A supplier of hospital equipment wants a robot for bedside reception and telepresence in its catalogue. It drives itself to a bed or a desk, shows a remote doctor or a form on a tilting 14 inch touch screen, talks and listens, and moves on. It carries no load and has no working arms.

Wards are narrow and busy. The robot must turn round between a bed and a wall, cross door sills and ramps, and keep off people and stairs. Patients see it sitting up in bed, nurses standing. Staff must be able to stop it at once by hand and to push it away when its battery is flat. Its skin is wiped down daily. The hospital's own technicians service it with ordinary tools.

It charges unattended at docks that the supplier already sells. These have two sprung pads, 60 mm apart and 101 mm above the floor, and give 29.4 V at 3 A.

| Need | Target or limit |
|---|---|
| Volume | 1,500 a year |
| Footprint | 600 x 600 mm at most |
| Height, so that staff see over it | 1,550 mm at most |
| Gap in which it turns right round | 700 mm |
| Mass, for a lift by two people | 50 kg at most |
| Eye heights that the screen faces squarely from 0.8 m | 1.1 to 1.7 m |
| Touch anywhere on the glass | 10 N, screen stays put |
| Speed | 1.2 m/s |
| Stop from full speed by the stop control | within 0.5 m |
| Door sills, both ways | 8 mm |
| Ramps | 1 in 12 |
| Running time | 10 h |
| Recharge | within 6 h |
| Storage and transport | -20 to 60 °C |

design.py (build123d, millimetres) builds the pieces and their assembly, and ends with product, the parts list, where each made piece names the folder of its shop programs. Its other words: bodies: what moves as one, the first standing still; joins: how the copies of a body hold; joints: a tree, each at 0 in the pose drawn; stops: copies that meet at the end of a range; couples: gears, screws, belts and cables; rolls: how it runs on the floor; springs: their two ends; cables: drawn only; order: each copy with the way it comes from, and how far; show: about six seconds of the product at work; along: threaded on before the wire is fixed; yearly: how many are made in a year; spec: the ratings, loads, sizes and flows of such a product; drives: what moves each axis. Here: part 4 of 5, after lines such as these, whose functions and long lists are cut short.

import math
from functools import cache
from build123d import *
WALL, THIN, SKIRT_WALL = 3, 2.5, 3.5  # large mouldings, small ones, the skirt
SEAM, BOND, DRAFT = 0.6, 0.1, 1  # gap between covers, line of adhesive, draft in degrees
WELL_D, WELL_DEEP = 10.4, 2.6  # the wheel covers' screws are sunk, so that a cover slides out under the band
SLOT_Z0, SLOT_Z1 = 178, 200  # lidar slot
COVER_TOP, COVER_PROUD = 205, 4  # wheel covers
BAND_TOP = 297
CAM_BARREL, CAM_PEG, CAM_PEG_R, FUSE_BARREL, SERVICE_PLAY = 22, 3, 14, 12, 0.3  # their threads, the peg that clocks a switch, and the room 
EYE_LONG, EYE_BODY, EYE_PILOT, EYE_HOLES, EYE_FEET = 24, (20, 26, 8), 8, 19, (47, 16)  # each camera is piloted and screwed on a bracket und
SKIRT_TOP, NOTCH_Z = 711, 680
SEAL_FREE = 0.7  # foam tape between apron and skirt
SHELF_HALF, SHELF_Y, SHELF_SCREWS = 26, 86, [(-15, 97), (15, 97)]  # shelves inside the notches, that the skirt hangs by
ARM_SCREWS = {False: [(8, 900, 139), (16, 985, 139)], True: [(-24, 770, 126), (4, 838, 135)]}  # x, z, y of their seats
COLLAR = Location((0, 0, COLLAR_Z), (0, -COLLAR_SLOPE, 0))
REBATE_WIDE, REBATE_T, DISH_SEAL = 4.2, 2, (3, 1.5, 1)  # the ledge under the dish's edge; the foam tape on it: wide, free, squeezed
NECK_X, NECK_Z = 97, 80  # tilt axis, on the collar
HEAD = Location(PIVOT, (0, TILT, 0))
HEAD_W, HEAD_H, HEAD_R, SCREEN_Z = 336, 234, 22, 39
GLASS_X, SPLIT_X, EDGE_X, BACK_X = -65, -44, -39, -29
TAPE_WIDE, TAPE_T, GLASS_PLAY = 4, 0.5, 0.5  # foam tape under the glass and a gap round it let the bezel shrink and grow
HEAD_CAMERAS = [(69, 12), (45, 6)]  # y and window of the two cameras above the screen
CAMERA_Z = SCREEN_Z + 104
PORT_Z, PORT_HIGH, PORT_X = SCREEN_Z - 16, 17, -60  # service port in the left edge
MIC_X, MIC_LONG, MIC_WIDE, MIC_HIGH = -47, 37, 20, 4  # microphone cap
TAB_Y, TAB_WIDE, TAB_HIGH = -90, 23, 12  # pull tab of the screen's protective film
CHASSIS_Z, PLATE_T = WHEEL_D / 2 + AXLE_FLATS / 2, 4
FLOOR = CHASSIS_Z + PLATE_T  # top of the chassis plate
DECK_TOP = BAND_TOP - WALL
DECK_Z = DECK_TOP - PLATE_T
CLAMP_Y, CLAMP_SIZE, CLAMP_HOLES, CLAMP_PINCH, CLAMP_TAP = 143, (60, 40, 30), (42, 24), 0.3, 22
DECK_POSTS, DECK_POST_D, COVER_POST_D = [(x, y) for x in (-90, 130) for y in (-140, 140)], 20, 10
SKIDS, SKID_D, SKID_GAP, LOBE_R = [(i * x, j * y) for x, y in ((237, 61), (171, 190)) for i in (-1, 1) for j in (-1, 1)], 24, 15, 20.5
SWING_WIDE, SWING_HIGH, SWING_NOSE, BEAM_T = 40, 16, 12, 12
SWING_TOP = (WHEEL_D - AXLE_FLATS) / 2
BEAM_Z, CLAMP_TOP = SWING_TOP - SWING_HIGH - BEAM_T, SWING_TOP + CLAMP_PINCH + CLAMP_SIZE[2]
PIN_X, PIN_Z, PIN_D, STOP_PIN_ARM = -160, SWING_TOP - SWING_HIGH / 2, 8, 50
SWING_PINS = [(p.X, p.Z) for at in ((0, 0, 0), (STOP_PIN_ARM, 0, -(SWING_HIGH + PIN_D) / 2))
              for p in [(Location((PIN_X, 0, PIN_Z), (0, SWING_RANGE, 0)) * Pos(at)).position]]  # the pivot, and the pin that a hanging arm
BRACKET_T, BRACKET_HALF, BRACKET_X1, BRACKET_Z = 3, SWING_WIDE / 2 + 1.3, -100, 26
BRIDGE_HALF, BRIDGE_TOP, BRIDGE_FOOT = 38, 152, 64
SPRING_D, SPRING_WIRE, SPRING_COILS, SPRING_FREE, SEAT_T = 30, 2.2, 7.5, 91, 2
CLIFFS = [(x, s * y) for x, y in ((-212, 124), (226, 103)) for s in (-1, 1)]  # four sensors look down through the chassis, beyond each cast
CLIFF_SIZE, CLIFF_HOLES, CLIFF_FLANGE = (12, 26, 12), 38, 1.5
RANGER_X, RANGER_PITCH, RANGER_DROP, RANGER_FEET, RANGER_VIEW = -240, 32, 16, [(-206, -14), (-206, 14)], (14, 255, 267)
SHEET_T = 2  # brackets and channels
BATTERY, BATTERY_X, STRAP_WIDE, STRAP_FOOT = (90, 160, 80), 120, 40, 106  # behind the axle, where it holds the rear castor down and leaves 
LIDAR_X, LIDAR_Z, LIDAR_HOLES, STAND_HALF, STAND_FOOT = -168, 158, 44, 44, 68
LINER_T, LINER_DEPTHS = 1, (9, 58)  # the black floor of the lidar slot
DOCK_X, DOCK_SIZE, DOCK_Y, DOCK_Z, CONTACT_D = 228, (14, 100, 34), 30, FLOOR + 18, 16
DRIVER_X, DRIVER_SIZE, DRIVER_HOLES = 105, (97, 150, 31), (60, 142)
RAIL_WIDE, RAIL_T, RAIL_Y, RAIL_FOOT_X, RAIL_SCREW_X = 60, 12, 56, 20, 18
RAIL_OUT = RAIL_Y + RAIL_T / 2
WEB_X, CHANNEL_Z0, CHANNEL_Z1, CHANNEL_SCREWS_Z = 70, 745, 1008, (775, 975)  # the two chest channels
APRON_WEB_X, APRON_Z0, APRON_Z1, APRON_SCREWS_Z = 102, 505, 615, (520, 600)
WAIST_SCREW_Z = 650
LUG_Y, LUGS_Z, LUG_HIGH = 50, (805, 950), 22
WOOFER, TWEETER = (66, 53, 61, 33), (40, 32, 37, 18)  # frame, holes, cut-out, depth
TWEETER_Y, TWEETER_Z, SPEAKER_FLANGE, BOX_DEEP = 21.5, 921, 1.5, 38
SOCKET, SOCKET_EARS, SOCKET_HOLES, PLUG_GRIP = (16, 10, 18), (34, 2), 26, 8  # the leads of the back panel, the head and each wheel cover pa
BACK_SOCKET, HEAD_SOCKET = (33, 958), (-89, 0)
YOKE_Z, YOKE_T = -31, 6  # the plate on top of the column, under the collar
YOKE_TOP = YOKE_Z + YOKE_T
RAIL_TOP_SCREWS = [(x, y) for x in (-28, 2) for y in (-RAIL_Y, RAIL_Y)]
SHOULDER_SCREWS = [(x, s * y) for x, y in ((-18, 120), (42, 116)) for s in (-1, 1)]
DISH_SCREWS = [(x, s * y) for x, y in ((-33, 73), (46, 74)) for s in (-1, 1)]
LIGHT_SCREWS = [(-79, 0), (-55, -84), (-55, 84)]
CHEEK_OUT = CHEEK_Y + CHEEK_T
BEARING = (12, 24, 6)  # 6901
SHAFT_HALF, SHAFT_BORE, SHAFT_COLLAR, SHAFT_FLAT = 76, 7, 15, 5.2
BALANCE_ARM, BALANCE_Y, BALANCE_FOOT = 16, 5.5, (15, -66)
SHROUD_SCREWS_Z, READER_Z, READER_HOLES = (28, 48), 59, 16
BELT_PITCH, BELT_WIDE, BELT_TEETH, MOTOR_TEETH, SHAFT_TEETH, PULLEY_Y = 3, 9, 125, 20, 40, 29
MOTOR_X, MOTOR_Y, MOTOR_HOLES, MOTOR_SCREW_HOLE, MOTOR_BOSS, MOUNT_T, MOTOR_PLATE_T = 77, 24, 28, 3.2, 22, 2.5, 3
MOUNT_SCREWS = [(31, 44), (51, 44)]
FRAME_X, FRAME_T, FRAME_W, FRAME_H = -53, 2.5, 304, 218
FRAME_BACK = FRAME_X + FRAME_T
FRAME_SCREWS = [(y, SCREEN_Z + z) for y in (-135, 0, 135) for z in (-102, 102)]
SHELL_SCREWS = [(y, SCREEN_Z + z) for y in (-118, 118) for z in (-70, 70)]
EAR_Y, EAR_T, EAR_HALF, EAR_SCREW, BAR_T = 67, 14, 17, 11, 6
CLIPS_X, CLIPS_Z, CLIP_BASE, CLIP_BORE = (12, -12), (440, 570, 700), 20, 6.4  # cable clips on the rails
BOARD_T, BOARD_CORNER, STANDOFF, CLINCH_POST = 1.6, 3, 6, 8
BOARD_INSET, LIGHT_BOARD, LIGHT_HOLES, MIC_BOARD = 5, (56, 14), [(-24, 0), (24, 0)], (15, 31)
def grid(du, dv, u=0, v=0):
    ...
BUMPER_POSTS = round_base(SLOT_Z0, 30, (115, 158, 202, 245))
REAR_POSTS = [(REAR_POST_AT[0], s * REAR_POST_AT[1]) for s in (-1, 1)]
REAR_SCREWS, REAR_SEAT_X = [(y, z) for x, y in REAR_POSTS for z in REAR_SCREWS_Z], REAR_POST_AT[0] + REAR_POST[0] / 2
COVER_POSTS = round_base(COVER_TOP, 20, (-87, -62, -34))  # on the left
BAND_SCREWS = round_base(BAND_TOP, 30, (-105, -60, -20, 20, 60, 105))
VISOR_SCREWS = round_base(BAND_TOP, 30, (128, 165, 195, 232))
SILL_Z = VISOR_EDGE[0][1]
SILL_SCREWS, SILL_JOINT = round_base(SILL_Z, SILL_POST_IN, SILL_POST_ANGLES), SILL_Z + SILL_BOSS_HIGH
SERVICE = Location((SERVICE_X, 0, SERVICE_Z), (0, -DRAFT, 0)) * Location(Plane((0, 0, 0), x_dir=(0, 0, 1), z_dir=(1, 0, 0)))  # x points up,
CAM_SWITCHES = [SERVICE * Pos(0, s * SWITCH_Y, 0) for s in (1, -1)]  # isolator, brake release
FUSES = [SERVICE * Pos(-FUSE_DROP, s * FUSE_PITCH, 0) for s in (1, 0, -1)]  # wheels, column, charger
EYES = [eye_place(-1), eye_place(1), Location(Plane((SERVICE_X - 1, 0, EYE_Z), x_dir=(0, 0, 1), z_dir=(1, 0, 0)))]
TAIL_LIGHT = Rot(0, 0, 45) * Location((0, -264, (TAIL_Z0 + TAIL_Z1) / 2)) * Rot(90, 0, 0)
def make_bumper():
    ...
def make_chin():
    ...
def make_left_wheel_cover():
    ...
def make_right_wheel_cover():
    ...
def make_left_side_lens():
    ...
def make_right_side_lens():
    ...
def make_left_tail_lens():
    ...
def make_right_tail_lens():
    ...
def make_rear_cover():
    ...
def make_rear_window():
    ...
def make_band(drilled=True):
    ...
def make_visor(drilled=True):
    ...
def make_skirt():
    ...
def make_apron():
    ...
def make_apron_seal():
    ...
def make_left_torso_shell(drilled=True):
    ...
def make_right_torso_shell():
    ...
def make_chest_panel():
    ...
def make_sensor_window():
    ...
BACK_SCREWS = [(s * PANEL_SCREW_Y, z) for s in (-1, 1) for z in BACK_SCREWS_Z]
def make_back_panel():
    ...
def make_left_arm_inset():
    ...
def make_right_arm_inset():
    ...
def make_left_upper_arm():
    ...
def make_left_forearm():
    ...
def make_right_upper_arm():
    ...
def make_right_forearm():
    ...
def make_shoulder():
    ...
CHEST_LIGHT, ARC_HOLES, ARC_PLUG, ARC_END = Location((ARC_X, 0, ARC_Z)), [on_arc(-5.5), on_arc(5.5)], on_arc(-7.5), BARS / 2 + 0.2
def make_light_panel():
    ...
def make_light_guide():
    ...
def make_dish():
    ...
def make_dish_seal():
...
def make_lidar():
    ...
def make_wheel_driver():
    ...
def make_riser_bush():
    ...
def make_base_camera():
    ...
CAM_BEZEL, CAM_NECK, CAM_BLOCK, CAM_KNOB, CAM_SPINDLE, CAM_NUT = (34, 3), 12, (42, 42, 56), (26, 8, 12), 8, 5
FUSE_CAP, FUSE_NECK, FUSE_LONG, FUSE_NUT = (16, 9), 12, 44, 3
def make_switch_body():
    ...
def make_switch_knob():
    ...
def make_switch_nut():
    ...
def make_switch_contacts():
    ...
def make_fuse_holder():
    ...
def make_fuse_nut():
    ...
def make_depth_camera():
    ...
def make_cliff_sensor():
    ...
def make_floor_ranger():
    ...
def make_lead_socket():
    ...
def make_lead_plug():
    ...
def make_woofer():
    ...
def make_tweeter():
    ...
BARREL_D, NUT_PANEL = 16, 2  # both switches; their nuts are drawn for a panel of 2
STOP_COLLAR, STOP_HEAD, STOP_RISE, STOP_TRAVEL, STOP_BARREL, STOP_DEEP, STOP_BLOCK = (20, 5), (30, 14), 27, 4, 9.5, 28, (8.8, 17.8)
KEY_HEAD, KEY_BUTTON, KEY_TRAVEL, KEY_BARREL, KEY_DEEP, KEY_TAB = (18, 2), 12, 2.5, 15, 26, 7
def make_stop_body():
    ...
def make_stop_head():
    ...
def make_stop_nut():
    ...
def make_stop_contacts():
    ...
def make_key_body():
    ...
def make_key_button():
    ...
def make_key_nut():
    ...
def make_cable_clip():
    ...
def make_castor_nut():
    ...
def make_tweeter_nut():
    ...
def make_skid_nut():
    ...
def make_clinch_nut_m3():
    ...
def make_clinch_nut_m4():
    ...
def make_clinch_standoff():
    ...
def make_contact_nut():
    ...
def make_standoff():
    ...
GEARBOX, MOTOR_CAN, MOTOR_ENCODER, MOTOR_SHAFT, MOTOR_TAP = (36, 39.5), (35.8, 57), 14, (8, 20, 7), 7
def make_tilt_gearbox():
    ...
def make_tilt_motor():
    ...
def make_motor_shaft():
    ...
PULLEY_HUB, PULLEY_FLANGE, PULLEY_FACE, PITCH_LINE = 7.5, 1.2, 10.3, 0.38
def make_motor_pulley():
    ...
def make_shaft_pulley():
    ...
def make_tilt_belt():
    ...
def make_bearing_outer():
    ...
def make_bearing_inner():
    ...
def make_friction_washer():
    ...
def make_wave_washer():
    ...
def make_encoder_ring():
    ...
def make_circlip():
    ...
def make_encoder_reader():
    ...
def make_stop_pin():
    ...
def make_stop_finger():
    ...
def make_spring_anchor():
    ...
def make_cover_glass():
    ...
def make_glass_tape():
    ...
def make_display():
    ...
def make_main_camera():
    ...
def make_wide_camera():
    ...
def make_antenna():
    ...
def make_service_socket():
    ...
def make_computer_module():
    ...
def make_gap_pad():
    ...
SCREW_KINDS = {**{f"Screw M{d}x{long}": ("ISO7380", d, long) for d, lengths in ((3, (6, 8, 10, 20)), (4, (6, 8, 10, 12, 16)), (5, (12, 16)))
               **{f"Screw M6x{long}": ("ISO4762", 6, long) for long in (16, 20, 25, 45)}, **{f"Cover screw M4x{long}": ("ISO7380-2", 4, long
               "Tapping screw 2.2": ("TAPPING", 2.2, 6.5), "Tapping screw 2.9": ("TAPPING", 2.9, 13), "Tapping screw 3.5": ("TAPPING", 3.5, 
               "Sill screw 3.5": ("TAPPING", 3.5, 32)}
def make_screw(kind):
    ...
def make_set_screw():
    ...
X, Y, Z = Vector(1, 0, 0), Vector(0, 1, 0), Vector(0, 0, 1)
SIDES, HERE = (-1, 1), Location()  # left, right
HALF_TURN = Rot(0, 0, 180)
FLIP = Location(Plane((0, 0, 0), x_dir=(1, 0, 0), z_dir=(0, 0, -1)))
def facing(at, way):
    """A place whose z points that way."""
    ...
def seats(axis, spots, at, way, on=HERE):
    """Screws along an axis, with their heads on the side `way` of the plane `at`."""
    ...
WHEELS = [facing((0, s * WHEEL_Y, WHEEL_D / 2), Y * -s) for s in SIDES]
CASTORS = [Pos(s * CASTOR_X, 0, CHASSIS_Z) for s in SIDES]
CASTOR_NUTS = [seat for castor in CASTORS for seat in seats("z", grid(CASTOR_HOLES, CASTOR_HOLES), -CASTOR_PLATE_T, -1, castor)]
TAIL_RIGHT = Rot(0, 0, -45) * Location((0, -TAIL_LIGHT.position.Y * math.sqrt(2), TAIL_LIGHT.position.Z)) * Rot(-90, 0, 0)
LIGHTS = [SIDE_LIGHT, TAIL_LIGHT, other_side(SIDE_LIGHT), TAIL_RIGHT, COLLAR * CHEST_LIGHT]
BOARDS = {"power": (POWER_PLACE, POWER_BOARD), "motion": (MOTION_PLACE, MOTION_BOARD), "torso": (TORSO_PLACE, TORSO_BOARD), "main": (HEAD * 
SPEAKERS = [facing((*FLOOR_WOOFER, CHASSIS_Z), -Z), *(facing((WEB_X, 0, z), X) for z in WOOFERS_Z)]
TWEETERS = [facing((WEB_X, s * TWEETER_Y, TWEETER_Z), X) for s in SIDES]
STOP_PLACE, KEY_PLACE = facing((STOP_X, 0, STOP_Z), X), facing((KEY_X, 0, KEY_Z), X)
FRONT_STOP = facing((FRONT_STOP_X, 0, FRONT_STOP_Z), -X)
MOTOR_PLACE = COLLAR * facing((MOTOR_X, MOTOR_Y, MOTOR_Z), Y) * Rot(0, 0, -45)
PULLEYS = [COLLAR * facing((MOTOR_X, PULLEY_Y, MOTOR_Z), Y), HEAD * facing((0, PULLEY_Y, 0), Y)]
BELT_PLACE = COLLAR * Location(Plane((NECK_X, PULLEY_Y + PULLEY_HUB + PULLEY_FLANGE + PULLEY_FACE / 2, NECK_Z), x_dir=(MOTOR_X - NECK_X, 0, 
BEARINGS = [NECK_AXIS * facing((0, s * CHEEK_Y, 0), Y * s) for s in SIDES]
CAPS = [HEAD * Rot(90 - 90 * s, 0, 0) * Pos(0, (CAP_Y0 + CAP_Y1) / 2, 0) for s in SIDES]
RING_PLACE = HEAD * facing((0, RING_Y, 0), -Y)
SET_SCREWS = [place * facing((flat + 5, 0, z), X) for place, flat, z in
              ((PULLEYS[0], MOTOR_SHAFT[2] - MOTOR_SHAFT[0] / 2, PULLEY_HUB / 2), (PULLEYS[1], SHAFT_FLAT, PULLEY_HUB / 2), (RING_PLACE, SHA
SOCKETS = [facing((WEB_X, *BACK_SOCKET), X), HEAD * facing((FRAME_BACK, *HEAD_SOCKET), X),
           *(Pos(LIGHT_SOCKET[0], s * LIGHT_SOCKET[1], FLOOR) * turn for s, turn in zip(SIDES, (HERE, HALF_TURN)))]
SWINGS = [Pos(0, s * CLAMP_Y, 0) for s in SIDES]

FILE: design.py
PINS = [facing((x, s * (CLAMP_Y - BRACKET_HALF - BRACKET_T), z), Y * -s) for s in SIDES for x, z in SWING_PINS]  # their heads lie inboard
MODULE_PLACE = HEAD * MAIN_PLACE * Pos(0, 0, BOARD_T)
MIC_PLACE = HEAD * Pos(MIC_X, 0, MIC_TOP - 1.5 - BOND) * FLIP
INSIDE_FACE = FACE_X + THIN + BOND

# Every screw, by what it fastens. Machine screws and set screws between metal pieces go in with medium thread locker, unless they have a lock nut.
# No liquid locker comes near a plastic: screws through one have a dry nylon patch, and are driven to 0.6 N m (M4, 15 MPa under the flange) or 0.2 N m (M3).
# The clamps pinch over a gap, and bend if overtightened: the axles' screws are driven to 5 N m, those of the clamp bars to 1.2 N m.
SCREWS = {
    "axles": ("Screw M6x45", seats("z", CLAMP_SCREWS, BEAM_Z, -1)),
    "skids": ("Screw M6x25", seats("z", SKIDS, CHASSIS_Z - SKID_WEB - SKID_WASHER, -1)),
    **{f"{end} castor": ("Screw M4x12", seats("z", spots, FLOOR, 1)) for end, spots in zip(("front", "rear"), CASTOR_SCREWS)},
    "brackets": ("Screw M4x8", seats("z", BRACKET_SCREWS, CHASSIS_Z - BRACKET_T, -1)),
    "bridges": ("Screw M4x8", seats("z", BRIDGE_SCREWS, FLOOR + BRACKET_T, 1)),
    "cliff sensors": ("Screw M3x6", seats("z", CLIFF_SCREWS, FLOOR + CLIFF_FLANGE, 1)),
    "strap": ("Screw M4x8", seats("z", STRAP_SCREWS, TRAY_TOP + SHEET_T, 1)),
    "lidar": ("Screw M3x6", seats("z", grid(LIDAR_HOLES, LIDAR_HOLES, LIDAR_X), LIDAR_Z - SHEET_T, -1)),
    "stand": ("Screw M4x6", seats("z", STAND_SCREWS, FLOOR + SHEET_T, 1)),
    "carrier": ("Long tapping screw 3.5", seats("z", DOCK_SCREWS, CHASSIS_Z, -1)),
    "post feet": ("Screw M6x16", seats("z", DECK_POSTS, CHASSIS_Z, -1)),
    **{f"{name} feet": ("Screw M4x12", seats("z", posts, CHASSIS_Z, -1)) for name, posts in (("bumper", BUMPER_POSTS), ("wheel cover", COVER_POSTS + RIGHT_POSTS))},
    "bumper": ("Cover screw M4x10", seats("z", BUMPER_POSTS, SLOT_Z0 + LINER_T, 1)),
    "rear posts": ("Screw M5x12", seats("z", REAR_FEET, CHASSIS_Z, -1)),
    "rear cover": ("Cover screw M4x10", seats("x", REAR_SCREWS, REAR_SEAT_X + WALL, 1)),
    "light sockets": ("Screw M3x6", seats("z", LIGHT_SOCKET_SCREWS, FLOOR + SOCKET_EARS[1], 1)),
    "sill": ("Sill screw 3.5", seats("z", SILL_SCREWS, SILL_Z - WALL, -1)),
    **{f"camera {k}": ("Screw M3x6", seats("z", EYE_SCREWS, -EYE_LONG - SHEET_T, -1, eye)) for k, eye in enumerate(EYES, 1)},
    "camera brackets": ("Screw M3x8", [seat for eye in EYES for seat in seats("x", EYE_FOOT_SCREWS, EYE_RISE + PLATE_T, 1, eye)]),
    "ranger": ("Screw M3x6", seats("z", SENSOR_SCREWS, -CLIFF_FLANGE, -1, RANGER_SEAT)),
    "ranger bracket": ("Screw M3x8", seats("z", RANGER_FEET, DECK_TOP, 1)),
    **{f"{side} wheel cover": ("Cover screw M4x10", seats("z", posts, COVER_TOP - WELL_DEEP, 1)) for side, posts in (("Left", COVER_POSTS), ("Right", RIGHT_POSTS))},
    **{f"light {k + 1}": ("Tapping screw 2.2", seats("z", LIGHT_HOLES if k < 4 else ARC_HOLES, -BOARD_T, -1, place)) for k, place in enumerate(LIGHTS)},
    "rail feet": ("Screw M6x16", seats("z", grid(2 * RAIL_FOOT_X, 2 * RAIL_Y), DECK_Z, -1)),
    "deck": ("Screw M6x16", seats("z", DECK_POSTS, DECK_TOP, 1)),
    "driver": ("Screw M4x8", seats("z", grid(*DRIVER_HOLES, DRIVER_X), DECK_TOP + 4, 1)),
    **{f"{name} board": ("Screw M3x6", seats("z", board_holes(size), BOARD_T, 1, place)) for name, (place, size) in BOARDS.items()},
    "band": ("Cover screw M4x8", seats("z", BAND_SCREWS + VISOR_SCREWS, BAND_TOP, 1)),
    **{f"woofer {k + 1}": ("Tapping screw 2.9", seats("z", grid(WOOFER[1], WOOFER[1]), SPEAKER_FLANGE, 1, place)) for k, place in enumerate(SPEAKERS)},
    "tweeters": ("Screw M3x10", [seat for place in TWEETERS for seat in seats("z", grid(TWEETER[1], TWEETER[1]), SPEAKER_FLANGE, 1, place)]),
    "depth camera": ("Screw M3x6", seats("x", DEPTH_SCREWS, SHEET_T, 1, DEPTH_PLACE)),
    "depth bracket": ("Screw M3x6", seats("x", DEPTH_FEET, -WEB_X - SHEET_T, -1)),
    "back socket": ("Screw M3x6", seats("x", socket_screws(BACK_SOCKET), WEB_X + SOCKET_EARS[1], 1)),
    "head socket": ("Screw M3x8", seats("x", socket_screws(HEAD_SOCKET), FRAME_BACK + SOCKET_EARS[1], 1, HEAD)),
    "apron bracket": ("Screw M5x12", [seat for s in SIDES for seat in seats("y", [(-RAIL_SCREW_X, z) for z in APRON_SCREWS_Z], s * (RAIL_OUT + SHEET_T), s)]),
    "apron": ("Tapping screw 3.5", seats("x", APRON_SCREWS, SHEET_T - APRON_WEB_X, 1)),
    "waist": ("Screw M5x12", [seat for s in SIDES for seat in seats("y", [(t * RAIL_SCREW_X, WAIST_SCREW_Z) for t in SIDES], s * (RAIL_OUT + SHEET_T), s)]),
    "skirt": ("Cover screw M4x8", seats("z", [(x, s * y) for x, y in SHELF_SCREWS for s in SIDES], NOTCH_Z, 1)),
    "channels": ("Screw M5x12", [seat for s in SIDES for seat in seats("y", [(t * RAIL_SCREW_X, z) for t in SIDES for z in CHANNEL_SCREWS_Z], s * (RAIL_OUT + SHEET_T), s)]),
    "cheeks": ("Screw M5x16", seats("z", CHEEK_SCREWS, YOKE_Z, -1, COLLAR)),
    "reader": ("Screw M3x20", seats("y", [(NECK_X + s * READER_HOLES / 2, READER_Z) for s in SIDES], -CHEEK_OUT - READER_T, -1, COLLAR)),
    "motor": ("Screw M3x8", seats("y", MOTOR_SCREWS, MOTOR_Y + MOTOR_PLATE_T, 1, COLLAR)),
    "slide": ("Screw M4x10", seats("y", SLIDE_SCREWS, MOTOR_Y + MOTOR_PLATE_T + SLIDE_WASHER, 1, COLLAR)),
    "mount": ("Screw M4x12", seats("z", MOUNT_SCREWS, YOKE_TOP, 1, COLLAR)),
    "yoke": ("Screw M6x20", seats("z", RAIL_TOP_SCREWS, YOKE_TOP, 1, COLLAR)),
    "shoulder": ("Long tapping screw 3.5", seats("z", SHOULDER_SCREWS + LIGHT_SCREWS, YOKE_Z, -1, COLLAR)),
    "dish": ("Long tapping screw 3.5", seats("z", DISH_SCREWS, YOKE_Z, -1, COLLAR)),
    "shrouds": ("Screw M3x8", [seat for s in SIDES for seat in seats("y", [(NECK_X, z) for z in SHROUD_SCREWS_Z], s * (CHEEK_OUT + THIN), s, COLLAR)]),
    **{f"{name} arm": ("Long tapping screw 3.5", [facing((x, s * (y - WALL), z), Y * -s) for spots in ARM_SCREWS.values() for x, z, y in spots]) for name, s in (("left", -1), ("right", 1))},
    "torso": ("Cover screw M4x8", [seat for end in SIDES for seat in seats("x", [(s * LUG_Y, z) for s in SIDES for z in LUGS_Z], end * (WEB_X + WALL), end)]),
    "chest": ("Long tapping screw 3.5", seats("x", CHEST_SCREWS, SHEET_T - WEB_X, 1)),
    "back": ("Cover screw M4x8", seats("x", BACK_SCREWS, WEB_X + WALL, 1)),
    "ears": ("Screw M4x10", seats("x", EAR_FEET, FRAME_X, -1, HEAD)),
    "head frame": ("Tapping screw 3.5", seats("x", FRAME_SCREWS, FRAME_BACK, 1, HEAD)),
    "head shell": ("Screw M3x8", seats("x", SHELL_SCREWS, FRAME_BACK + THIN, 1, HEAD)),
    "clamp bars": ("Screw M4x16", seats("x", EAR_FEET, SHAFT_FLAT + BAR_T, 1, HEAD)),
    "hinge caps": ("Screw M3x8", seats("x", [(s * EAR_Y, 0) for s in SIDES], SHAFT_FLAT + BAR_T + THIN, 1, HEAD)),
}


def nuts_for(purpose, grip):
    """The places of the nuts behind these screws."""
    return [place * Pos(0, 0, -grip) * FLIP for place in SCREWS[purpose][1]]


CLINCH_PLACES = {3: [*nuts_for("head shell", THIN + FRAME_T), *nuts_for("head socket", SOCKET_EARS[1] + FRAME_T), *nuts_for("depth bracket", 2 * SHEET_T), *nuts_for("back socket", SOCKET_EARS[1] + SHEET_T),
                     *nuts_for("camera brackets", PLATE_T + SHEET_T), *nuts_for("ranger bracket", PLATE_T + SHEET_T), *nuts_for("ranger", CLIFF_FLANGE + SHEET_T)],
                 4: [*(p for purpose in ("skirt", "torso", "back") for p in nuts_for(purpose, WALL + SHEET_T)), *nuts_for("mount", YOKE_T + MOUNT_T),
                     *nuts_for("slide", SLIDE_WASHER + MOTOR_PLATE_T + MOUNT_T)]}
CLINCH_HOSTS = {3: [*["Head frame-1"] * 6, *["Front channel-1"] * 2, *["Rear channel-1"] * 2, *(f"Camera bracket-{k // 2 + 1}" for k in range(6)), *["Ranger bracket-1"] * 4],
                4: [*["Waist bracket-1", "Waist bracket-2"] * 2, *["Front channel-1"] * 4, *["Rear channel-1"] * 8, *["Motor mount-1"] * 5]}
BALANCE_WAY = (BALANCE_ENDS[1] - BALANCE_ENDS[0]).normalized()
BALANCE_PLACE = Location(Plane((BALANCE_ENDS[0] + BALANCE_ENDS[1] - BALANCE_WAY * BALANCE_LONG) / 2, x_dir=Y.cross(BALANCE_WAY), z_dir=BALANCE_WAY))


def fitted(kind):
    return [place * make_screw(kind) for name, places in SCREWS.values() if name == kind for place in places]


def screws(*purposes):
    """The names of the screws that fasten these things."""
    count, names = {}, []
    for purpose, (kind, places) in SCREWS.items():
        first = count.get(kind, 0)
        count[kind] = first + len(places)
        names += [f"{kind}-{first + k + 1}" for k in range(len(places))] * (purpose in purposes)
    return names


if __name__ == "__main__":
    assembly = Compound(children=[
        HERE * make_chassis(),  # Chassis-1
        *[place * make_hub_stator() for place in WHEELS],  # Hub stator
        *[place * make_hub_wheel() for place in WHEELS],  # Hub wheel
        *[place * Pos(0, 0, SWING_TOP + CLAMP_PINCH) * FLIP * make_axle_clamp() for place in SWINGS],  # Axle clamp
        *[Pos(*at, SKID_GAP) * make_skid() for at in SKIDS],  # Skid
        *[Pos(*at, CHASSIS_Z - SKID_WEB - SKID_WASHER) * make_skid_washer() for at in SKIDS],  # Skid washer
        *[Pos(*at, FLOOR) * make_skid_nut() for at in SKIDS],  # Skid nut
        *[place * make_castor_mount() for place in CASTORS],  # Castor mount
        *[place * make_castor_hood() for place in CASTORS],  # Castor hood
        *[place * make_left_castor_wheel() for place in CASTORS],  # Left castor wheel
        *[place * make_right_castor_wheel() for place in CASTORS],  # Right castor wheel
        *[place * make_castor_nut() for place in CASTOR_NUTS],  # Castor nut
        HERE * make_cross_beam(),  # Cross beam-1
        *[place * make_swing_arm() for place in SWINGS],  # Swing arm
        *[place * make_swing_bracket() for place in SWINGS],  # Swing bracket
        *[place * facing((PIN_X, s * SWING_WIDE / 2, PIN_Z), Y * s) * make_arm_bush() for place in SWINGS for s in SIDES],  # Arm bush
        *[place * make_swing_pin() for place in PINS],  # Swing pin
        *[place * Pos(0, 0, -PIN_GRIP) * FLIP * make_pin_clip() for place in PINS],  # Pin clip
        *[place * seat * make_spring_seat() for place in SWINGS for seat in (Pos(0, 0, CLAMP_TOP), Pos(0, 0, BRIDGE_TOP - BRACKET_T) * FLIP)],  # Spring seat
        *[place * Pos(0, 0, CLAMP_TOP + SEAT_T) * make_wheel_spring() for place in SWINGS],  # Wheel spring
        *[place * make_spring_bridge() for place in SWINGS],  # Spring bridge
        *[Pos(*at, FLOOR) * make_cliff_sensor() for at in CLIFFS],  # Cliff sensor
        HERE * make_battery_tray(),  # Battery tray-1
        Pos(BATTERY_X, 0, TRAY_TOP) * make_battery(),  # Battery-1
        Pos(BATTERY_X, 0, TRAY_TOP + BATTERY[2] + PAD_T - PAD_FREE) * make_battery_pad(),  # Battery pad-1
        HERE * make_battery_strap(),  # Battery strap-1
        HERE * make_lidar_stand(),  # Lidar stand-1
        Pos(LIDAR_X, 0, LIDAR_Z) * make_lidar(),  # Lidar-1
        HERE * make_contact_carrier(),  # Contact carrier-1
        *[facing((DOCK_X + DOCK_SIZE[0] / 2, s * DOCK_Y, DOCK_Z), X) * make_charging_contact() for s in SIDES],  # Charging contact
        *[facing((DOCK_X - DOCK_SIZE[0] / 2, s * DOCK_Y, DOCK_Z), -X) * make_contact_nut() for s in SIDES],  # Contact nut
        *[Pos(*at, FLOOR) * make_deck_post() for at in DECK_POSTS],  # Deck post
        *[Pos(*at, FLOOR) * make_short_post() for at in BUMPER_POSTS],  # Short post
        *[Pos(*at, FLOOR) * make_rear_post() for at in REAR_POSTS],  # Rear post
        *[Pos(*at, FLOOR) * make_long_post() for at in COVER_POSTS + RIGHT_POSTS],  # Long post
        HERE * make_bumper(),  # Bumper-1
        HERE * make_chin(),  # Chin-1
        HERE * make_slot_liner(),  # Slot liner-1
        HERE * make_rear_cover(),  # Rear cover-1
        HERE * make_rear_window(),  # Rear window-1
        HERE * make_left_wheel_cover(),  # Left wheel cover-1
        HERE * make_right_wheel_cover(),  # Right wheel cover-1
        HERE * make_left_side_lens(),  # Left side lens-1
        HERE * make_right_side_lens(),  # Right side lens-1
        TAIL_LIGHT * make_left_tail_lens(),  # Left tail lens-1
        TAIL_RIGHT * make_right_tail_lens(),  # Right tail lens-1
        *[place * Pos(0, 0, -BOARD_T) * make_light_board() for place in LIGHTS[:4]],  # Light board
        LIGHTS[4] * Pos(0, 0, -BOARD_T) * make_chest_light_board(),  # Chest light board-1
        *[place * make_base_camera() for place in EYES],  # Base camera
        *[place * make_camera_bracket() for place in EYES],  # Camera bracket
        HERE * make_ranger_bracket(),  # Ranger bracket-1
        RANGER_SEAT * Pos(0, 0, -CLIFF_FLANGE) * make_floor_ranger(),  # Floor ranger-1
        *[place * make_switch_body() for place in CAM_SWITCHES],  # Switch body
        *[place * make_switch_knob() for place in CAM_SWITCHES],  # Switch knob
        *[place * Pos(0, 0, -WALL) * FLIP * make_switch_nut() for place in CAM_SWITCHES],  # Switch nut
        *[place * make_switch_contacts() for place in CAM_SWITCHES],  # Switch contacts
        *[place * make_fuse_holder() for place in FUSES],  # Fuse holder
        *[place * Pos(0, 0, -WALL) * FLIP * make_fuse_nut() for place in FUSES],  # Fuse nut
        HERE * make_deck(),  # Deck-1
        *[Pos(*at, DECK_TOP) * make_riser_bush() for at in RISER_HOLES],  # Riser bush
        Pos(DRIVER_X, 0, DECK_TOP) * make_wheel_driver(),  # Wheel driver-1
        *[place * Pos(*at, -STANDOFF) * make_standoff() for place, size in (BOARDS["power"], BOARDS["motion"]) for at in board_holes(size)],  # Standoff
        *[place * Pos(*at, -CLINCH_POST) * make_clinch_standoff() for place, size in (BOARDS["torso"], BOARDS["main"]) for at in board_holes(size)],  # Clinch standoff
        *[place * make_clinch_nut_m4() for place in CLINCH_PLACES[4]],  # Clinch nut M4
        *[place * make_clinch_nut_m3() for place in CLINCH_PLACES[3]],  # Clinch nut M3
        POWER_PLACE * make_power_board(),  # Power board-1
        MOTION_PLACE * make_motion_board(),  # Motion board-1
        HERE * make_band(),  # Band-1
        HERE * make_visor(),  # Visor-1
        *[Pos(0, s * RAIL_Y, 0) * make_rail() for s in SIDES],  # Rail
        *[facing((x, s * (RAIL_Y - RAIL_T / 2), z), Y * -s) * Rot(0, 0, 90) * make_cable_clip() for s in SIDES for x in CLIPS_X for z in CLIPS_Z],  # Cable clip
        HERE * make_apron_bracket(),  # Apron bracket-1
        *[turn * make_waist_bracket() for turn in (HALF_TURN, HERE)],  # Waist bracket
        HERE * make_front_channel(),  # Front channel-1
        HERE * make_rear_channel(),  # Rear channel-1
        *[place * make_woofer() for place in SPEAKERS],  # Woofer
        *[place * Pos(0, 0, -t) * FLIP * make_speaker_box() for place, t in zip(SPEAKERS, (PLATE_T, SHEET_T, SHEET_T))],  # Speaker box
        *[place * make_tweeter() for place in TWEETERS],  # Tweeter
        *[place * make_tweeter_nut() for place in nuts_for("tweeters", SPEAKER_FLANGE + SHEET_T)],  # Tweeter nut
        HERE * make_depth_bracket(),  # Depth bracket-1
        DEPTH_PLACE * make_depth_camera(),  # Depth camera-1
        *[place * make_lead_socket() for place in SOCKETS],  # Lead socket
        *[place * make_lead_plug() for place in SOCKETS],  # Lead plug
        TORSO_PLACE * make_torso_board(),  # Torso board-1
        HERE * make_apron(),  # Apron-1
        HERE * make_apron_seal(),  # Apron seal-1
        HERE * make_skirt(),  # Skirt-1
        HERE * make_left_torso_shell(),  # Left torso shell-1
        HERE * make_right_torso_shell(),  # Right torso shell-1
        HERE * make_left_arm_inset(),  # Left arm inset-1
        HERE * make_right_arm_inset(),  # Right arm inset-1
        HERE * make_left_upper_arm(),  # Left upper arm-1
        HERE * make_right_upper_arm(),  # Right upper arm-1
        HERE * make_left_forearm(),  # Left forearm-1
        HERE * make_right_forearm(),  # Right forearm-1
        HERE * make_chest_panel(),  # Chest panel-1
        HERE * make_sensor_window(),  # Sensor window-1

        HERE * make_back_panel(),  # Back panel-1
        *[place * make_stop_body() for place in (STOP_PLACE, FRONT_STOP)],  # Stop body
        *[place * make_stop_head() for place in (STOP_PLACE, FRONT_STOP)],  # Stop head
        *[place * Pos(0, 0, NUT_PANEL - t) * make_stop_nut() for place, t in ((STOP_PLACE, WALL), (FRONT_STOP, THIN))],  # Stop nut
        *[place * make_stop_contacts() for place in (STOP_PLACE, FRONT_STOP)],  # Stop contacts
        KEY_PLACE * make_key_body(),  # Key body-1
        KEY_PLACE * make_key_button(),  # Key button-1
        KEY_PLACE * Pos(0, 0, NUT_PANEL - WALL) * make_key_nut(),  # Key nut-1
        COLLAR * make_yoke(),  # Yoke-1
        *[NECK_AXIS * turn * make_neck_cheek() for turn in (HALF_TURN, HERE)],  # Neck cheek
        *[place * make_bearing_outer() for place in BEARINGS],  # Bearing outer ring
        *[place * make_bearing_inner() for place in BEARINGS],  # Bearing inner ring
        *[NECK_AXIS * facing((x, CHEEK_OUT, z), -Y) * make_stop_pin() for x, z in STOP_PINS],  # Stop pin
        HEAD * make_tilt_shaft(),  # Tilt shaft-1
        HEAD * FINGER * make_stop_finger(),  # Stop finger-1
        NECK_AXIS * facing((BALANCE_FOOT[0], BALANCE_Y, BALANCE_FOOT[1]), -Y) * make_spring_anchor(),  # Spring anchor-1
        HEAD * BALANCE_PIN * make_spring_anchor(),  # Spring anchor-2
        BALANCE_PLACE * make_balance_spring(),  # Balance spring-1
        HEAD * Location(Plane.YZ) * Pos((SHAFT_SLOT[0] + SHAFT_SLOT[1]) / 2, 0, 0) * make_shaft_grommet(),  # Shaft grommet-1
        HEAD * facing((0, SHAFT_SLOT[0] - 0.2, 0), -Y) * make_shaft_sleeve(),  # Shaft sleeve-1
        NECK_AXIS * facing((0, -CHEEK_OUT, 0), -Y) * make_friction_washer(),  # Friction washer-1
        NECK_AXIS * facing((0, -CHEEK_OUT - FRICTION_T, 0), -Y) * make_wave_washer(),  # Wave washer-1
        RING_PLACE * make_encoder_ring(),  # Encoder ring-1
        *[HEAD * facing((0, y, 0), Y * -s) * make_circlip() for y, s in zip(GROOVES_Y, SIDES)],  # Circlip
        COLLAR * facing((NECK_X, -CHEEK_OUT, READER_Z), -Y) * make_encoder_reader(),  # Encoder reader-1
        COLLAR * make_motor_mount(),  # Motor mount-1
        COLLAR * make_motor_plate(),  # Motor plate-1
        *[place * FLIP * make_slide_washer() for place in SCREWS["slide"][1]],  # Slide washer
        MOTOR_PLACE * make_tilt_gearbox(),  # Tilt gearbox-1
        MOTOR_PLACE * make_tilt_motor(),  # Tilt motor-1
        MOTOR_PLACE * Rot(0, 0, 45) * make_motor_shaft(),  # Motor shaft-1
        PULLEYS[0] * make_motor_pulley(),  # Motor pulley-1
        PULLEYS[1] * make_shaft_pulley(),  # Shaft pulley-1
        *[place * make_set_screw() for place in SET_SCREWS],  # Set screw
        BELT_PLACE * make_tilt_belt(),  # Tilt belt-1
        COLLAR * make_shoulder(),  # Shoulder-1
        COLLAR * make_dish(),  # Dish-1
        COLLAR * make_dish_seal(),  # Dish seal-1
        COLLAR * make_light_panel(),  # Light panel-1
        COLLAR * make_light_guide(),  # Light guide-1
        COLLAR * make_left_neck_shroud(),  # Left neck shroud-1
        COLLAR * make_right_neck_shroud(),  # Right neck shroud-1
        HEAD * make_bezel(),  # Bezel-1
        HEAD * make_glass_tape(),  # Glass tape-1
        HEAD * make_cover_glass(),  # Cover glass-1
        HEAD * make_display(),  # Display-1
        HEAD * facing((GLASS_X - BOND, TAB_Y, HEAD_TOP), -X) * Rot(0, 0, -90) * make_film_tab(),  # Film tab-1
        HEAD * facing((INSIDE_FACE, HEAD_CAMERAS[0][0], CAMERA_Z), -X) * make_main_camera(),  # Main camera-1
        HEAD * facing((INSIDE_FACE, HEAD_CAMERAS[1][0], CAMERA_Z), -X) * make_wide_camera(),  # Wide camera-1
        *[HEAD * place * make_antenna() for place in ANTENNAS],  # Antenna
        HEAD * make_head_frame(),  # Head frame-1
        *[HEAD * Pos(0, s * EAR_Y, 0) * make_head_ear() for s in SIDES],  # Head ear
        *[HEAD * facing((SHAFT_FLAT, s * EAR_Y, 0), X) * make_clamp_bar() for s in SIDES],  # Clamp bar
        HEAD * MAIN_PLACE * Pos(0, 0, FRAME_T - CLINCH_POST) * make_gap_pad(),  # Gap pad-1
        HEAD * MAIN_PLACE * make_main_board(),  # Main board-1
        MODULE_PLACE * make_computer_module(),  # Computer module-1
        MODULE_PLACE * Pos(0, 0, MODULE[2] + BOND) * make_heat_spreader(),  # Heat spreader-1
        HEAD * Pos(FRAME_BACK + BOND, 0, 0) * make_service_socket(),  # Service socket-1
        HEAD * facing((PORT_X, THIN - HEAD_W / 2 - 0.3, PORT_Z), -Y) * make_port_cover(),  # Port cover-1
        HEAD * make_mic_cap(),  # Mic cap-1
        MIC_PLACE * make_mic_board(),  # Mic board-1
        HEAD * make_head_shell(),  # Head shell-1
        *[place * make_hinge_cap() for place in CAPS],  # Hinge cap
        *fitted("Screw M3x6"),  # Screw M3x6
        *fitted("Screw M3x8"),  # Screw M3x8
        *fitted("Screw M3x10"),  # Screw M3x10
        *fitted("Screw M3x20"),  # Screw M3x20
        *fitted("Screw M4x6"),  # Screw M4x6
        *fitted("Screw M4x8"),  # Screw M4x8
        *fitted("Screw M4x10"),  # Screw M4x10
        *fitted("Screw M4x12"),  # Screw M4x12
        *fitted("Screw M4x16"),  # Screw M4x16
        *fitted("Screw M5x12"),  # Screw M5x12
        *fitted("Screw M5x16"),  # Screw M5x16
        *fitted("Screw M6x16"),  # Screw M6x16
        *fitted("Screw M6x20"),  # Screw M6x20
        *fitted("Screw M6x25"),  # Screw M6x25
        *fitted("Screw M6x45"),  # Screw M6x45
        *fitted("Cover screw M4x8"),  # Cover screw M4x8
        *fitted("Cover screw M4x10"),  # Cover screw M4x10
        *fitted("Tapping screw 2.2"),  # Tapping screw 2.2
        *fitted("Tapping screw 2.9"),  # Tapping screw 2.9
        *fitted("Tapping screw 3.5"),  # Tapping screw 3.5
        *fitted("Long tapping screw 3.5"),  # Long tapping screw 3.5
        *fitted("Sill screw 3.5"),  # Sill screw 3.5
    ])


# ================================================================ product
def copies(name, *numbers):
    """Copies of a piece by their numbers; one number n stands for 1 to n."""
    return [f"{name}-{k}" for k in (range(1, numbers[0] + 1) if len(numbers) == 1 else numbers)]


def made(material, finish, *names, **more):
    return {name: {"folder": name.lower().replace(" ", "_"), "material": material, "finish": finish, **more} for name in names}


def bought(name, material, finish, grams, *threads, **more):
    return {"bought": name, "material": material, "finish": finish, "grams": grams, **({"threads": list(threads)} if threads else {}), **more}


def thread(d, pitch, start, end, male=False):
    return {"male": male, "d": d, "pitch": pitch, "from": list(start), "to": list(end)}


def xyz(place, *at):
    return [round(v, 3) for v in (place * Pos(*at or (0, 0, 0))).position]


def toward(place, way):
    return [round(v, 5) for v in (place * Pos(way)).position - place.position]


def put(names, way, travel, on=HERE):
    return {"put": [names] if isinstance(names, str) else names, "from": toward(on, Vector(way)), "travel": travel}


def first(*names):
    return {"put": list(names)}


def drive(*purposes):
    """A step for each set of screws that go in from one side."""
    steps = []
    for purpose in purposes:
        kind, places = SCREWS[purpose]
        ways = [toward(place, Z) for place in places]
        for way in [w for k, w in enumerate(ways) if w not in ways[:k]]:
            steps.append({"put": [n for n, w in zip(screws(purpose), ways) if w == way], "from": way, "travel": SCREW_KINDS[kind][2] + 2})
    return steps


def group(name, *steps):
    return {"group": name, "steps": list(steps)}


def mount_board(name, k):
    place = BOARDS[name][0]
    posts = put(copies("Standoff", *range(4 * k + 1, 4 * k + 5)), Z, 10, place) if k < 2 else put(copies("Clinch standoff", *range(4 * k - 7, 4 * k - 3)), -Z, 10, place)
    return [posts, put(f"{name.capitalize()} board-1", Z, 20, place), *drive(f"{name} board")]


def clinch(host, d=4):
    """The nuts of that thread that are pressed into a sheet piece: a step for each of its faces."""
    ways = {f"Clinch nut M{d}-{k + 1}": toward(CLINCH_PLACES[d][k], Z) for k, name in enumerate(CLINCH_HOSTS[d]) if name == host}
    return [put([name for name in ways if tuple(ways[name]) == way], way, 5) for way in dict.fromkeys(map(tuple, ways.values()))]


def lit(lens, k):
    return [first(lens), put(f"Light board-{k}" if k < 5 else "Chest light board-1", -Z, 10, LIGHTS[k - 1]), *drive(f"light {k}")]


def wheel_cover(side, k, s):
    return [group(f"{side} side light", *lit(f"{side} side lens-1", k)), group(f"{side} tail light", *lit(f"{side} tail lens-1", k + 1)),
            group(f"{side} wheel cover", first(f"{side} wheel cover-1"), put(f"@{side} side light", Y * -s, 25), put(f"@{side} tail light", -Z, 25, LIGHTS[k]),
                  put(copies("Long post", *((1, 2, 3) if s < 0 else (4, 5, 6))), Y * -s, 40), *drive(f"{side} wheel cover")),
            put(f"Lead plug-{3 + (s > 0)}", Z, 12), put(f"@{side} wheel cover", Y * s, 160)]


def from_below(names, place, back):
    """In under the band, up, and the last `back` outward to a place on its inside."""
    return {"put": names, "path": [toward(place, Z * -back), [0, 0, 172 - round(place.position.Z)], toward(place, Z * 160)]}


def base_camera(k):
    return [group(f"camera {k}", first(f"Camera bracket-{k}"), *clinch(f"Camera bracket-{k}", 3), put(f"Base camera-{k}", Z, 10, EYES[k - 1]), *drive(f"camera {k}")),
            from_below([f"@camera {k}"], EYES[k - 1], 22)]


def torso_half(side, s):
    return [group(f"{side} flank", first(f"{side} torso shell-1"), put(f"{side} arm inset-1", Y * s, 60),
                  put(f"{side} forearm-1", Y * s, 40), put(f"{side} upper arm-1", Y * s, 40), *drive(f"{side.lower()} arm")),
            put(f"@{side} flank", Y * s, 140)]


def woofer(k):
    return [put(f"Woofer-{k}", Z, 40, SPEAKERS[k - 1]), put(f"Speaker box-{k}", -Z, 40, SPEAKERS[k - 1]), *drive(f"woofer {k}")]


def castor(k):
    nuts = copies("Castor nut", *range(4 * k - 3, 4 * k + 1))
    return [put([f"{name}-{k}" for name in ("Castor mount", "Castor hood", "Left castor wheel", "Right castor wheel")], -Z, 20),
            {"put": nuts[::2], "path": [[0, 0, -2], [0, -40, 0]]}, {"put": nuts[1::2], "path": [[0, 0, -2], [0, 40, 0]]}, *drive(("front castor", "rear castor")[k - 1])]


SILVER, DARK, BLACK, BLUE = "#b9b6b3 paint", "#423e3b paint", "#141414 plastic", "#58b2ff plastic"
POWDER, STEEL, ALUMINIUM = "black paint", "mild steel S235", "aluminium 6061-T6"
HUB_MOTOR = "brushless hub motor 5.5 inch, 24 V 100 W, 4 N m, 270 rpm, 4096 count encoder, polyurethane tyre"
CASTOR = "twin-wheel castor 60, plate 42 x 42, 50 kg"
GEAR_MOTOR = "planetary gear motor 36 mm, 24 V, 110 rpm, 1.5 N m, encoder"
STOP_BUTTON = "emergency stop button 16 mm, 30 mm head, twist release, 2 NC"
POWER_KEY = "panel push button 16 mm, momentary, flush, 3 A"
CAM_SWITCH = "rotary cam switch, off-on, 6 poles, 20 A at 30 V DC, 22 mm single-hole mounting"
FUSE_HOLDER = "panel fuse holder with 6.3 x 32 fuse, 32 V, to 30 A, slotted cap"
TOUCH_SCREEN = "14 inch touch display 1920 x 1080 with bonded cover glass, 12 V 6 W"
ENCODER = "absolute magnetic encoder ring and reader 28, hub with bore 12, 14 bit, 5 V"

PIECES = {
    **made("PC-ABS", SILVER, "Bumper", "Rear cover", "Band", "Apron", "Left torso shell", "Right torso shell", "Back panel", "Left upper arm", "Right upper arm",
           "Left forearm", "Right forearm", "Shoulder", "Head shell", "Hinge cap"),
    **made("PC-ABS", "#a9a39e paint", "Light panel"),
    **made("PC-ABS", DARK, "Left wheel cover", "Right wheel cover", "Visor", "Dish", "Left neck shroud", "Right neck shroud"),
    **made("ABS", "#383533 paint", "Skirt"),
    **made("PC-ABS", "#55575a paint", "Chest panel", "Left arm inset", "Right arm inset"),
    **made("PC-ABS", BLACK, "Chin", "Bezel", "Mic cap"),
    **made("ABS", BLACK, "Speaker box", "Slot liner"),
    **made("PC", BLACK, "Sensor window", "Rear window"),  # clear to infrared
    **made("PC", BLUE, "Left side lens", "Right side lens", "Left tail lens", "Right tail lens", "Light guide"),
    **made("TPE", BLACK, "Port cover"),
    **made("PET", "#2f7fe0 plastic", "Film tab", flexible=True),
    **made("foam", "black foam", "Battery pad"),
    **made(STEEL, POWDER, "Chassis", "Deck"),
    **made(STEEL, "zinc steel", "Swing bracket", "Spring bridge", "Depth bracket", "Battery tray", "Battery strap", "Lidar stand", "Apron bracket", "Waist bracket", "Front channel", "Rear channel",
           "Motor mount", "Motor plate", "Camera bracket", "Ranger bracket", "Clamp bar"),
    **made("aluminium 5052-H32", "aluminium", "Yoke", "Head frame", "Heat spreader"),
    **made(ALUMINIUM, "aluminium", "Rail", "Deck post", "Short post", "Long post", "Rear post", "Axle clamp", "Swing arm", "Cross beam", "Neck cheek", "Head ear"),
    **made("steel C45", "blackened steel", "Tilt shaft"),
    **made("free-cutting steel 11SMnPb30", "zinc steel", "Swing pin"),
    **made("spring steel", "blackened steel", "Wheel spring", "Balance spring"),
    **made("acetal (POM)", "black plastic", "Skid", "Spring seat", "Contact carrier"),
    **made("brass C360", "nickel", "Charging contact"),
    **made("FR4", "green", "Power board", "Motion board", "Torso board", "Main board", "Light board", "Chest light board", "Mic board"),
    "Hub stator": bought(HUB_MOTOR, "steel", "steel", 1150),
    "Hub wheel": bought(HUB_MOTOR, "aluminium and polyurethane", "#2a2a2a plastic", 1050),
    "Castor mount": bought(CASTOR, "zinc steel", "zinc steel", 57),
    "Castor hood": bought(CASTOR, "pa6", "black plastic", 41),
    "Left castor wheel": bought(CASTOR, "pa6", "black plastic", 28),
    "Right castor wheel": bought(CASTOR, "pa6", "black plastic", 28),
    "Castor nut": {"bought": "ISO10511 M4"},
    "Tweeter nut": {"bought": "ISO10511 M3"},
    "Skid nut": {"bought": "ISO7040 M6"},
    "Clinch nut M3": {"bought": "CLINCH M3"},
    "Clinch nut M4": {"bought": "CLINCH M4"},
    "Clinch standoff": {"bought": f"STANDOFF M3x{CLINCH_POST}"},
    "Cable clip": bought("self-adhesive cable clip 6 mm", "pa6", "white plastic", 1),
    "Arm bush": bought("flanged plain bush 8 x 10 x 4, flange 15, plastic", "acetal", "grey plastic", 0.4),
    "Pin clip": {"bought": "DIN6799 6"},
    "Battery": bought("lithium battery pack 7S4P, 25.2 V 12.1 Ah, 30 A, with protection board, thermistor, fuse and fuel gauge with a serial port", "cells in a plastic case", "#2456a8 plastic", 1800),
    "Lidar": bought("2D scanning lidar 56 x 56 x 41, 12 m, 5 V 1.2 W", "plastic", "black plastic", 110, *(thread(3, 0.5, (*at, 0), (*at, 7)) for at in grid(LIDAR_HOLES, LIDAR_HOLES))),
    "Wheel driver": bought("dual brushless servo driver 24 V, 2 x 15 A, CAN", "aluminium", "blackened aluminium", 430),
    "Riser bush": bought("snap-in cable bush 36", "pa6", "black plastic", 3),
    "Base camera": bought("fisheye camera, 19 mm barrel on a 26 x 20 body, USB, 5 V 0.5 W", "aluminium and glass", "black plastic", 16,
                          *(thread(3, 0.5, (*at, -EYE_LONG), (*at, 6 - EYE_LONG)) for at in EYE_SCREWS)),
    "Floor ranger": bought("infrared distance sensor 26 x 12 x 12, 10 to 80 cm, 5 V 0.15 W", "plastic", "black plastic", 4),
    "Switch body": bought(CAM_SWITCH, "pa6", "black plastic", 8, thread(CAM_BARREL, 1, (0, 0, -CAM_NECK), (0, 0, -0.5), True)),
    "Switch knob": bought(CAM_SWITCH, "pa6", "black plastic", 4),
    "Switch nut": bought(CAM_SWITCH, "pa6", "grey plastic", 1.2, thread(CAM_BARREL, 1, (0, 0, 0), (0, 0, CAM_NUT))),
    "Switch contacts": bought(CAM_SWITCH, "pa6 and copper", "grey plastic", 85),
    "Fuse holder": bought(FUSE_HOLDER, "pbt and brass", "black plastic", 12, thread(FUSE_BARREL, 1, (0, 0, -FUSE_NECK), (0, 0, -0.5), True)),
    "Fuse nut": bought(FUSE_HOLDER, "nickel brass", "nickel", 2, thread(FUSE_BARREL, 1, (0, 0, 0), (0, 0, FUSE_NUT))),
    "Depth camera": bought("stereo depth camera 90 x 25 x 25, USB, 5 V 2 W", "aluminium", "aluminium", 72, *(thread(3, 0.5, (0, y, 0), (-6, y, 0)) for y, z in DEPTH_SCREWS)),
    "Cliff sensor": bought("infrared distance sensor 26 x 12 x 12, 4 to 30 cm, 5 V 0.06 W", "plastic", "black plastic", 4),
    "Lead socket": bought("wire-to-wire socket 8-way, 3 mm pitch, 5 A, flanged", "pa6", "black plastic", 3),
    "Lead plug": bought("latching plug 8-way, 3 mm pitch, 5 A", "pa6", "black plastic", 2),
    "Apron seal": bought(f"self-adhesive closed-cell foam tape 4 x {SEAL_FREE}", "foam", "black foam", 1),
    "Dish seal": bought(f"self-adhesive closed-cell foam tape {DISH_SEAL[0]} x {DISH_SEAL[1]}", "foam", "black foam", 1),
    "Gap pad": bought(f"soft thermal gap pad 40 x 44 x {GAP_PAD_T}, 3 W/mK", "silicone", "grey rubber", 30),
    "Woofer": bought("loudspeaker 66 x 66 x 33, 4 ohm, 8 W", "steel and ferrite", "black steel", 138),
    "Tweeter": bought("full-range loudspeaker 40 x 40 x 18, 4 ohm, 3 W", "steel and ferrite", "black steel", 32),
    "Stop body": bought(STOP_BUTTON, "pa6", "#e8c21a plastic", 5, thread(BARREL_D, 1, (0, 0, -STOP_BARREL), (0, 0, -0.5), True)),
    "Stop head": bought(STOP_BUTTON, "pa6", "red plastic", 6),
    "Stop nut": bought(STOP_BUTTON, "pa6", "grey plastic", 1.5, thread(BARREL_D, 1, (0, 0, -5.9), (0, 0, -NUT_PANEL))),
    "Stop contacts": bought(STOP_BUTTON, "pa6", "grey plastic", 5),
    "Key body": bought(POWER_KEY, "stainless steel 304", "stainless steel", 13.7, thread(BARREL_D, 1, (0, 0, 0), (0, 0, -KEY_BARREL), True)),
    "Key button": bought(POWER_KEY, "stainless steel 304", "stainless steel", 2.3),
    "Key nut": bought(POWER_KEY, "nickel brass", "nickel", 2.4, thread(BARREL_D, 1, (0, 0, -NUT_PANEL), (0, 0, -5))),
    "Contact nut": {"bought": "ISO4032 M5"},
    "Standoff": bought("male-female hexagon standoff M3 x 6 + 5, brass", "brass", "brass", 1.3, thread(3, 0.5, (0, 0, 0), (0, 0, -5), True), thread(3, 0.5, (0, 0, STANDOFF), (0, 0, 0.8))),
    "Tilt motor": bought(GEAR_MOTOR, "zinc steel", "grey zinc steel", 227),
    "Tilt gearbox": bought(GEAR_MOTOR, "steel and zinc", "steel", 182, *(thread(3, 0.5, (*at, 0), (*at, -MOTOR_TAP)) for at in grid(*[MOTOR_HOLES / math.sqrt(2)] * 2))),
    "Motor shaft": bought(GEAR_MOTOR, "steel C45", "steel", 11),
    "Motor pulley": bought("timing pulley HTD 3M, 20 teeth, 9 mm belt, bore 8", "aluminium 6061", "aluminium", 10, thread(4, 0.7, (4, 0, PULLEY_HUB / 2), (8, 0, PULLEY_HUB / 2))),
    "Shaft pulley": bought("timing pulley HTD 3M, 40 teeth, 9 mm belt, bore 12", "aluminium 6061", "aluminium", 42, thread(4, 0.7, (6, 0, PULLEY_HUB / 2), (12, 0, PULLEY_HUB / 2))),
    "Set screw": {"bought": "ISO4026 M4x5"},
    "Tilt belt": bought(f"timing belt round-tooth 3 mm, 9 wide, endless, {3 * BELT_TEETH} long, {BELT_TEETH} teeth", "rubber", "black rubber", 9, flexible=True),
    "Bearing outer ring": {"bought": "BEARING 6901"},
    "Bearing inner ring": {"bought": "BEARING 6901"},
    "Friction washer": {"bought": "NYLON M12"},
    "Wave washer": bought("crest-to-crest wave spring with shim ends 13 x 24, free height 5.5, 120 N at 2.5", "stainless spring steel", "stainless steel", 3),  # 0.28 N m of friction
    "Circlip": bought("external circlip DIN 471 12 x 1", "spring steel", "blackened steel", 0.5, flexible=True),
    "Shaft grommet": bought(f"oval grommet {SHAFT_SLOT[1] - SHAFT_SLOT[0]} x {SHAFT_SLOT[2]}", "rubber", "black rubber", 0.2),
    "Shaft sleeve": bought("silicone cable sleeve 7 x 5, 62 long", "silicone", "white rubber", 1.4),
    "Skid washer": {"bought": "ISO7089 M6"},
    "Slide washer": {"bought": "ISO7089 M4"},
    "Encoder ring": bought(ENCODER, "steel", "steel", 34, thread(4, 0.7, *((d / 2, 0, RING_T + RING_HUB[1] / 2) for d in (BEARING[0], RING_HUB[0])))),
    "Encoder reader": bought(ENCODER, "plastic", "black plastic", 5),
    "Stop pin": bought("hardened dowel pin ISO 8734 5 m6 x 16", "hardened steel", "steel", 2.4),
    "Stop finger": bought("hardened dowel pin ISO 8734 5 m6 x 30", "hardened steel", "steel", 4.6),
    "Spring anchor": bought("grooved pin with neck DIN 1469 4 x 25", "steel", "steel", 2.4),  # the raised grooves that grip its hole are left off
    "Glass tape": bought(f"double-sided acrylic foam tape {TAPE_WIDE} x {TAPE_T}", "foam", "black foam", 2),
    "Cover glass": bought(TOUCH_SCREEN, "glass", "#0c0c0d paint", 62),
    "Display": bought(TOUCH_SCREEN, "glass", "#ccdad6 paint", 480),
    "Main camera": bought("camera module 48 megapixel, MIPI, 0.4 W", "plastic and glass", "#2c3038 plastic", 2),
    "Wide camera": bought("wide-angle camera module 2 megapixel, MIPI, 0.2 W", "plastic and glass", "#2c3038 plastic", 1.5),
    "Antenna": bought("flexible antenna 44 x 10, Wi-Fi and 4G", "polyimide", "black plastic", 1),
    "Service socket": bought("micro-USB and nano-SIM socket module", "plastic", "steel", 3),
    "Computer module": bought("eight-core computer module 40 x 44 with Wi-Fi and 4G, 3.8 V 5 W", "FR4 and tinplate", "steel", 13),
    **{kind: {"bought": f"{standard} {'' if standard == 'TAPPING' else 'M'}{d}x{long}"} for kind, (standard, d, long) in SCREW_KINDS.items() if standard != "ISO7380-2"},
    **{kind: bought(f"flanged button head screw ISO 7380-2 M4x{long} with nylon patch", "steel", "zinc steel", 1.5, thread(d, 0.7, (0, 0, 0), (0, 0, -long), True))
       for kind, (standard, d, long) in SCREW_KINDS.items() if standard == "ISO7380-2"},
}

CASTOR_WHEELS = {f"{end} {side} castor wheel": f"{side.capitalize()} castor wheel-{k}" for k, end in ((1, "front"), (2, "rear")) for side in ("left", "right")}
HEAD_COPIES = ["Tilt shaft-1", "Stop finger-1", "Spring anchor-2", "Shaft grommet-1", "Shaft sleeve-1", *copies("Bearing inner ring", 2), "Encoder ring-1", "Wave washer-1", *copies("Circlip", 2), "Shaft pulley-1", *copies("Set screw", 2, 3), "Bezel-1", "Glass tape-1", "Cover glass-1", "Display-1", "Film tab-1",
               "Main camera-1", "Wide camera-1", *copies("Antenna", 3), "Head frame-1", *copies("Head ear", 2), *copies("Clamp bar", 2), *copies("Clinch standoff", 5, 6, 7, 8), *copies("Clinch nut M3", 6), "Main board-1",
               "Gap pad-1", "Lead socket-2", "Lead plug-2", "Computer module-1", "Heat spreader-1", "Service socket-1", "Port cover-1", "Mic cap-1", "Mic board-1", "Head shell-1", *copies("Hinge cap", 2),
               *screws("ears", "head socket", "main board", "head frame", "head shell", "clamp bars", "hinge caps")]

# The isolator stays off until all is wired. Service, with the robot standing: the fuses are changed from outside; the rear cover, which has no lead, comes off by four
# screws from behind, and with its strap off the battery lifts out over the charging contacts. In the workshop, bumper and wheel covers slide out with their posts once
# their screws under the chassis are undone; a wheel cover draws 160 mm out on the loops of its leads, which are tied to its posts, and is unplugged.
# The chest panel draws 60 mm out on its leads, and the contacts are pulled off its stop button.
# The back panel draws 150 mm out on the loop of its leads, and is unplugged. With the torso's covers off, the skirt slides up the column and lays the deck open.
# The head comes off by two caps, the plug under the left one and four screws, and frees the belt.
ORDER = [
    first("Chassis-1"),
    put(copies("Deck post", 4), Z, 10), *drive("post feet"), *woofer(1),
    group("contacts", first("Contact carrier-1"), put(copies("Charging contact", 2), X, 30), put(copies("Contact nut", 2), -X, 12)), put("@contacts", Z, 20), *drive("carrier"),
    *castor(1), *castor(2),
    put(copies("Swing bracket", 2), -Z, 10), *drive("brackets"),
    *[group(f"swing arm {k}", first(f"Swing arm-{k}"), put(f"Arm bush-{2 * k - 1}", -Y, 10), put(f"Arm bush-{2 * k}", Y, 10)) for k in (1, 2)],
    group("drive frame", first("Cross beam-1"),
          *[step for k in (1, 2) for step in (put(f"@swing arm {k}", Z, 10), put([f"Hub stator-{k}", f"Hub wheel-{k}"], Z, 60), put(f"Axle clamp-{k}", Z, 30))], *drive("axles")),
    put("@drive frame", -Z, 130), put(copies("Swing pin", 2), Y, 58), put(copies("Swing pin", 3, 4), -Y, 58), put(copies("Pin clip", 4), -X, 10),
    put(copies("Spring seat", 1, 3), Z, 10), put(copies("Wheel spring", 2), Z, 30), put(copies("Spring seat", 2, 4), Z, 30), put(copies("Spring bridge", 2), Z, 75), *drive("bridges"),
    put(copies("Skid", 8), -Z, 10), put(copies("Skid washer", 8), -Z, 64), put(copies("Skid nut", 8), Z, 10), *drive("skids"),
    put(copies("Cliff sensor", 4), Z, 15), *drive("cliff sensors"), put(copies("Lead socket", 3, 4), Z, 10), *drive("light sockets"), put(copies("Rear post", 2), Z, 10), *drive("rear posts"),
    put("Battery tray-1", Z, 20), put("Battery-1", Z, 40),
    group("strap", first("Battery strap-1"), put("Battery pad-1", -Z, 90)), put("@strap", Z, 100), *drive("strap"),
    group("lidar", first("Lidar stand-1"), put("Lidar-1", Z, 10), *drive("lidar")), put("@lidar", Z, 20), *drive("stand"),
    group("deck", first("Deck-1"), put(copies("Riser bush", 2), Z, 12), put(copies("Rail", 2), Z, 10), *drive("rail feet"),
          put(copies("Cable clip", 6), Y, 10), put(copies("Cable clip", *range(7, 13)), -Y, 10),
          put("Wheel driver-1", Z, 10), *drive("driver"), *mount_board("power", 0), *mount_board("motion", 1)),
    put("@deck", Z, 30), *drive("deck"),
    group("band", first("Band-1"), put("Visor-1", Z, 60), *drive("sill")), put("@band", Z, 920), *drive("band"),
    *base_camera(1), *base_camera(2), *base_camera(3), *drive("camera brackets"),
    group("ranger", first("Ranger bracket-1"), *clinch("Ranger bracket-1", 3), put("Floor ranger-1", -Z, 10, RANGER_SEAT), *drive("ranger")),
    {"put": ["@ranger"], "path": [[22, 0, 0], [0, 0, -45], [0, 75, 0], [0, 0, -55], [-140, 0, 0]]}, *drive("ranger bracket"),
    put(copies("Fuse holder", 3), Z, 50, SERVICE), from_below(copies("Fuse nut", 3), SERVICE, 45),
    put([*copies("Switch body", 2), *copies("Switch knob", 2)], Z, 20, SERVICE), from_below(copies("Switch nut", 2), SERVICE, 12), from_below(copies("Switch contacts", 2), SERVICE, 10),
    put("Apron bracket-1", -X, 40), *drive("apron bracket"),
    group("apron", first("Apron-1"), put("Apron seal-1", -X, 60)), put("@apron", -X, 60), *drive("apron"),
    *[group(f"waist {k}", first(f"Waist bracket-{k}"), *clinch(f"Waist bracket-{k}")) for k in (1, 2)], put("@waist 1", -Y, 20), put("@waist 2", Y, 20), *drive("waist"),
    put("Skirt-1", Z, 800), *drive("skirt"),
    group("depth camera", first("Depth bracket-1"), put("Depth camera-1", -X, 10, DEPTH_PLACE), *drive("depth camera")),
    group("front channel", first("Front channel-1"), *clinch("Front channel-1"), *clinch("Front channel-1", 3), *mount_board("torso", 2), put("@depth camera", -X, 10), *drive("depth bracket")),
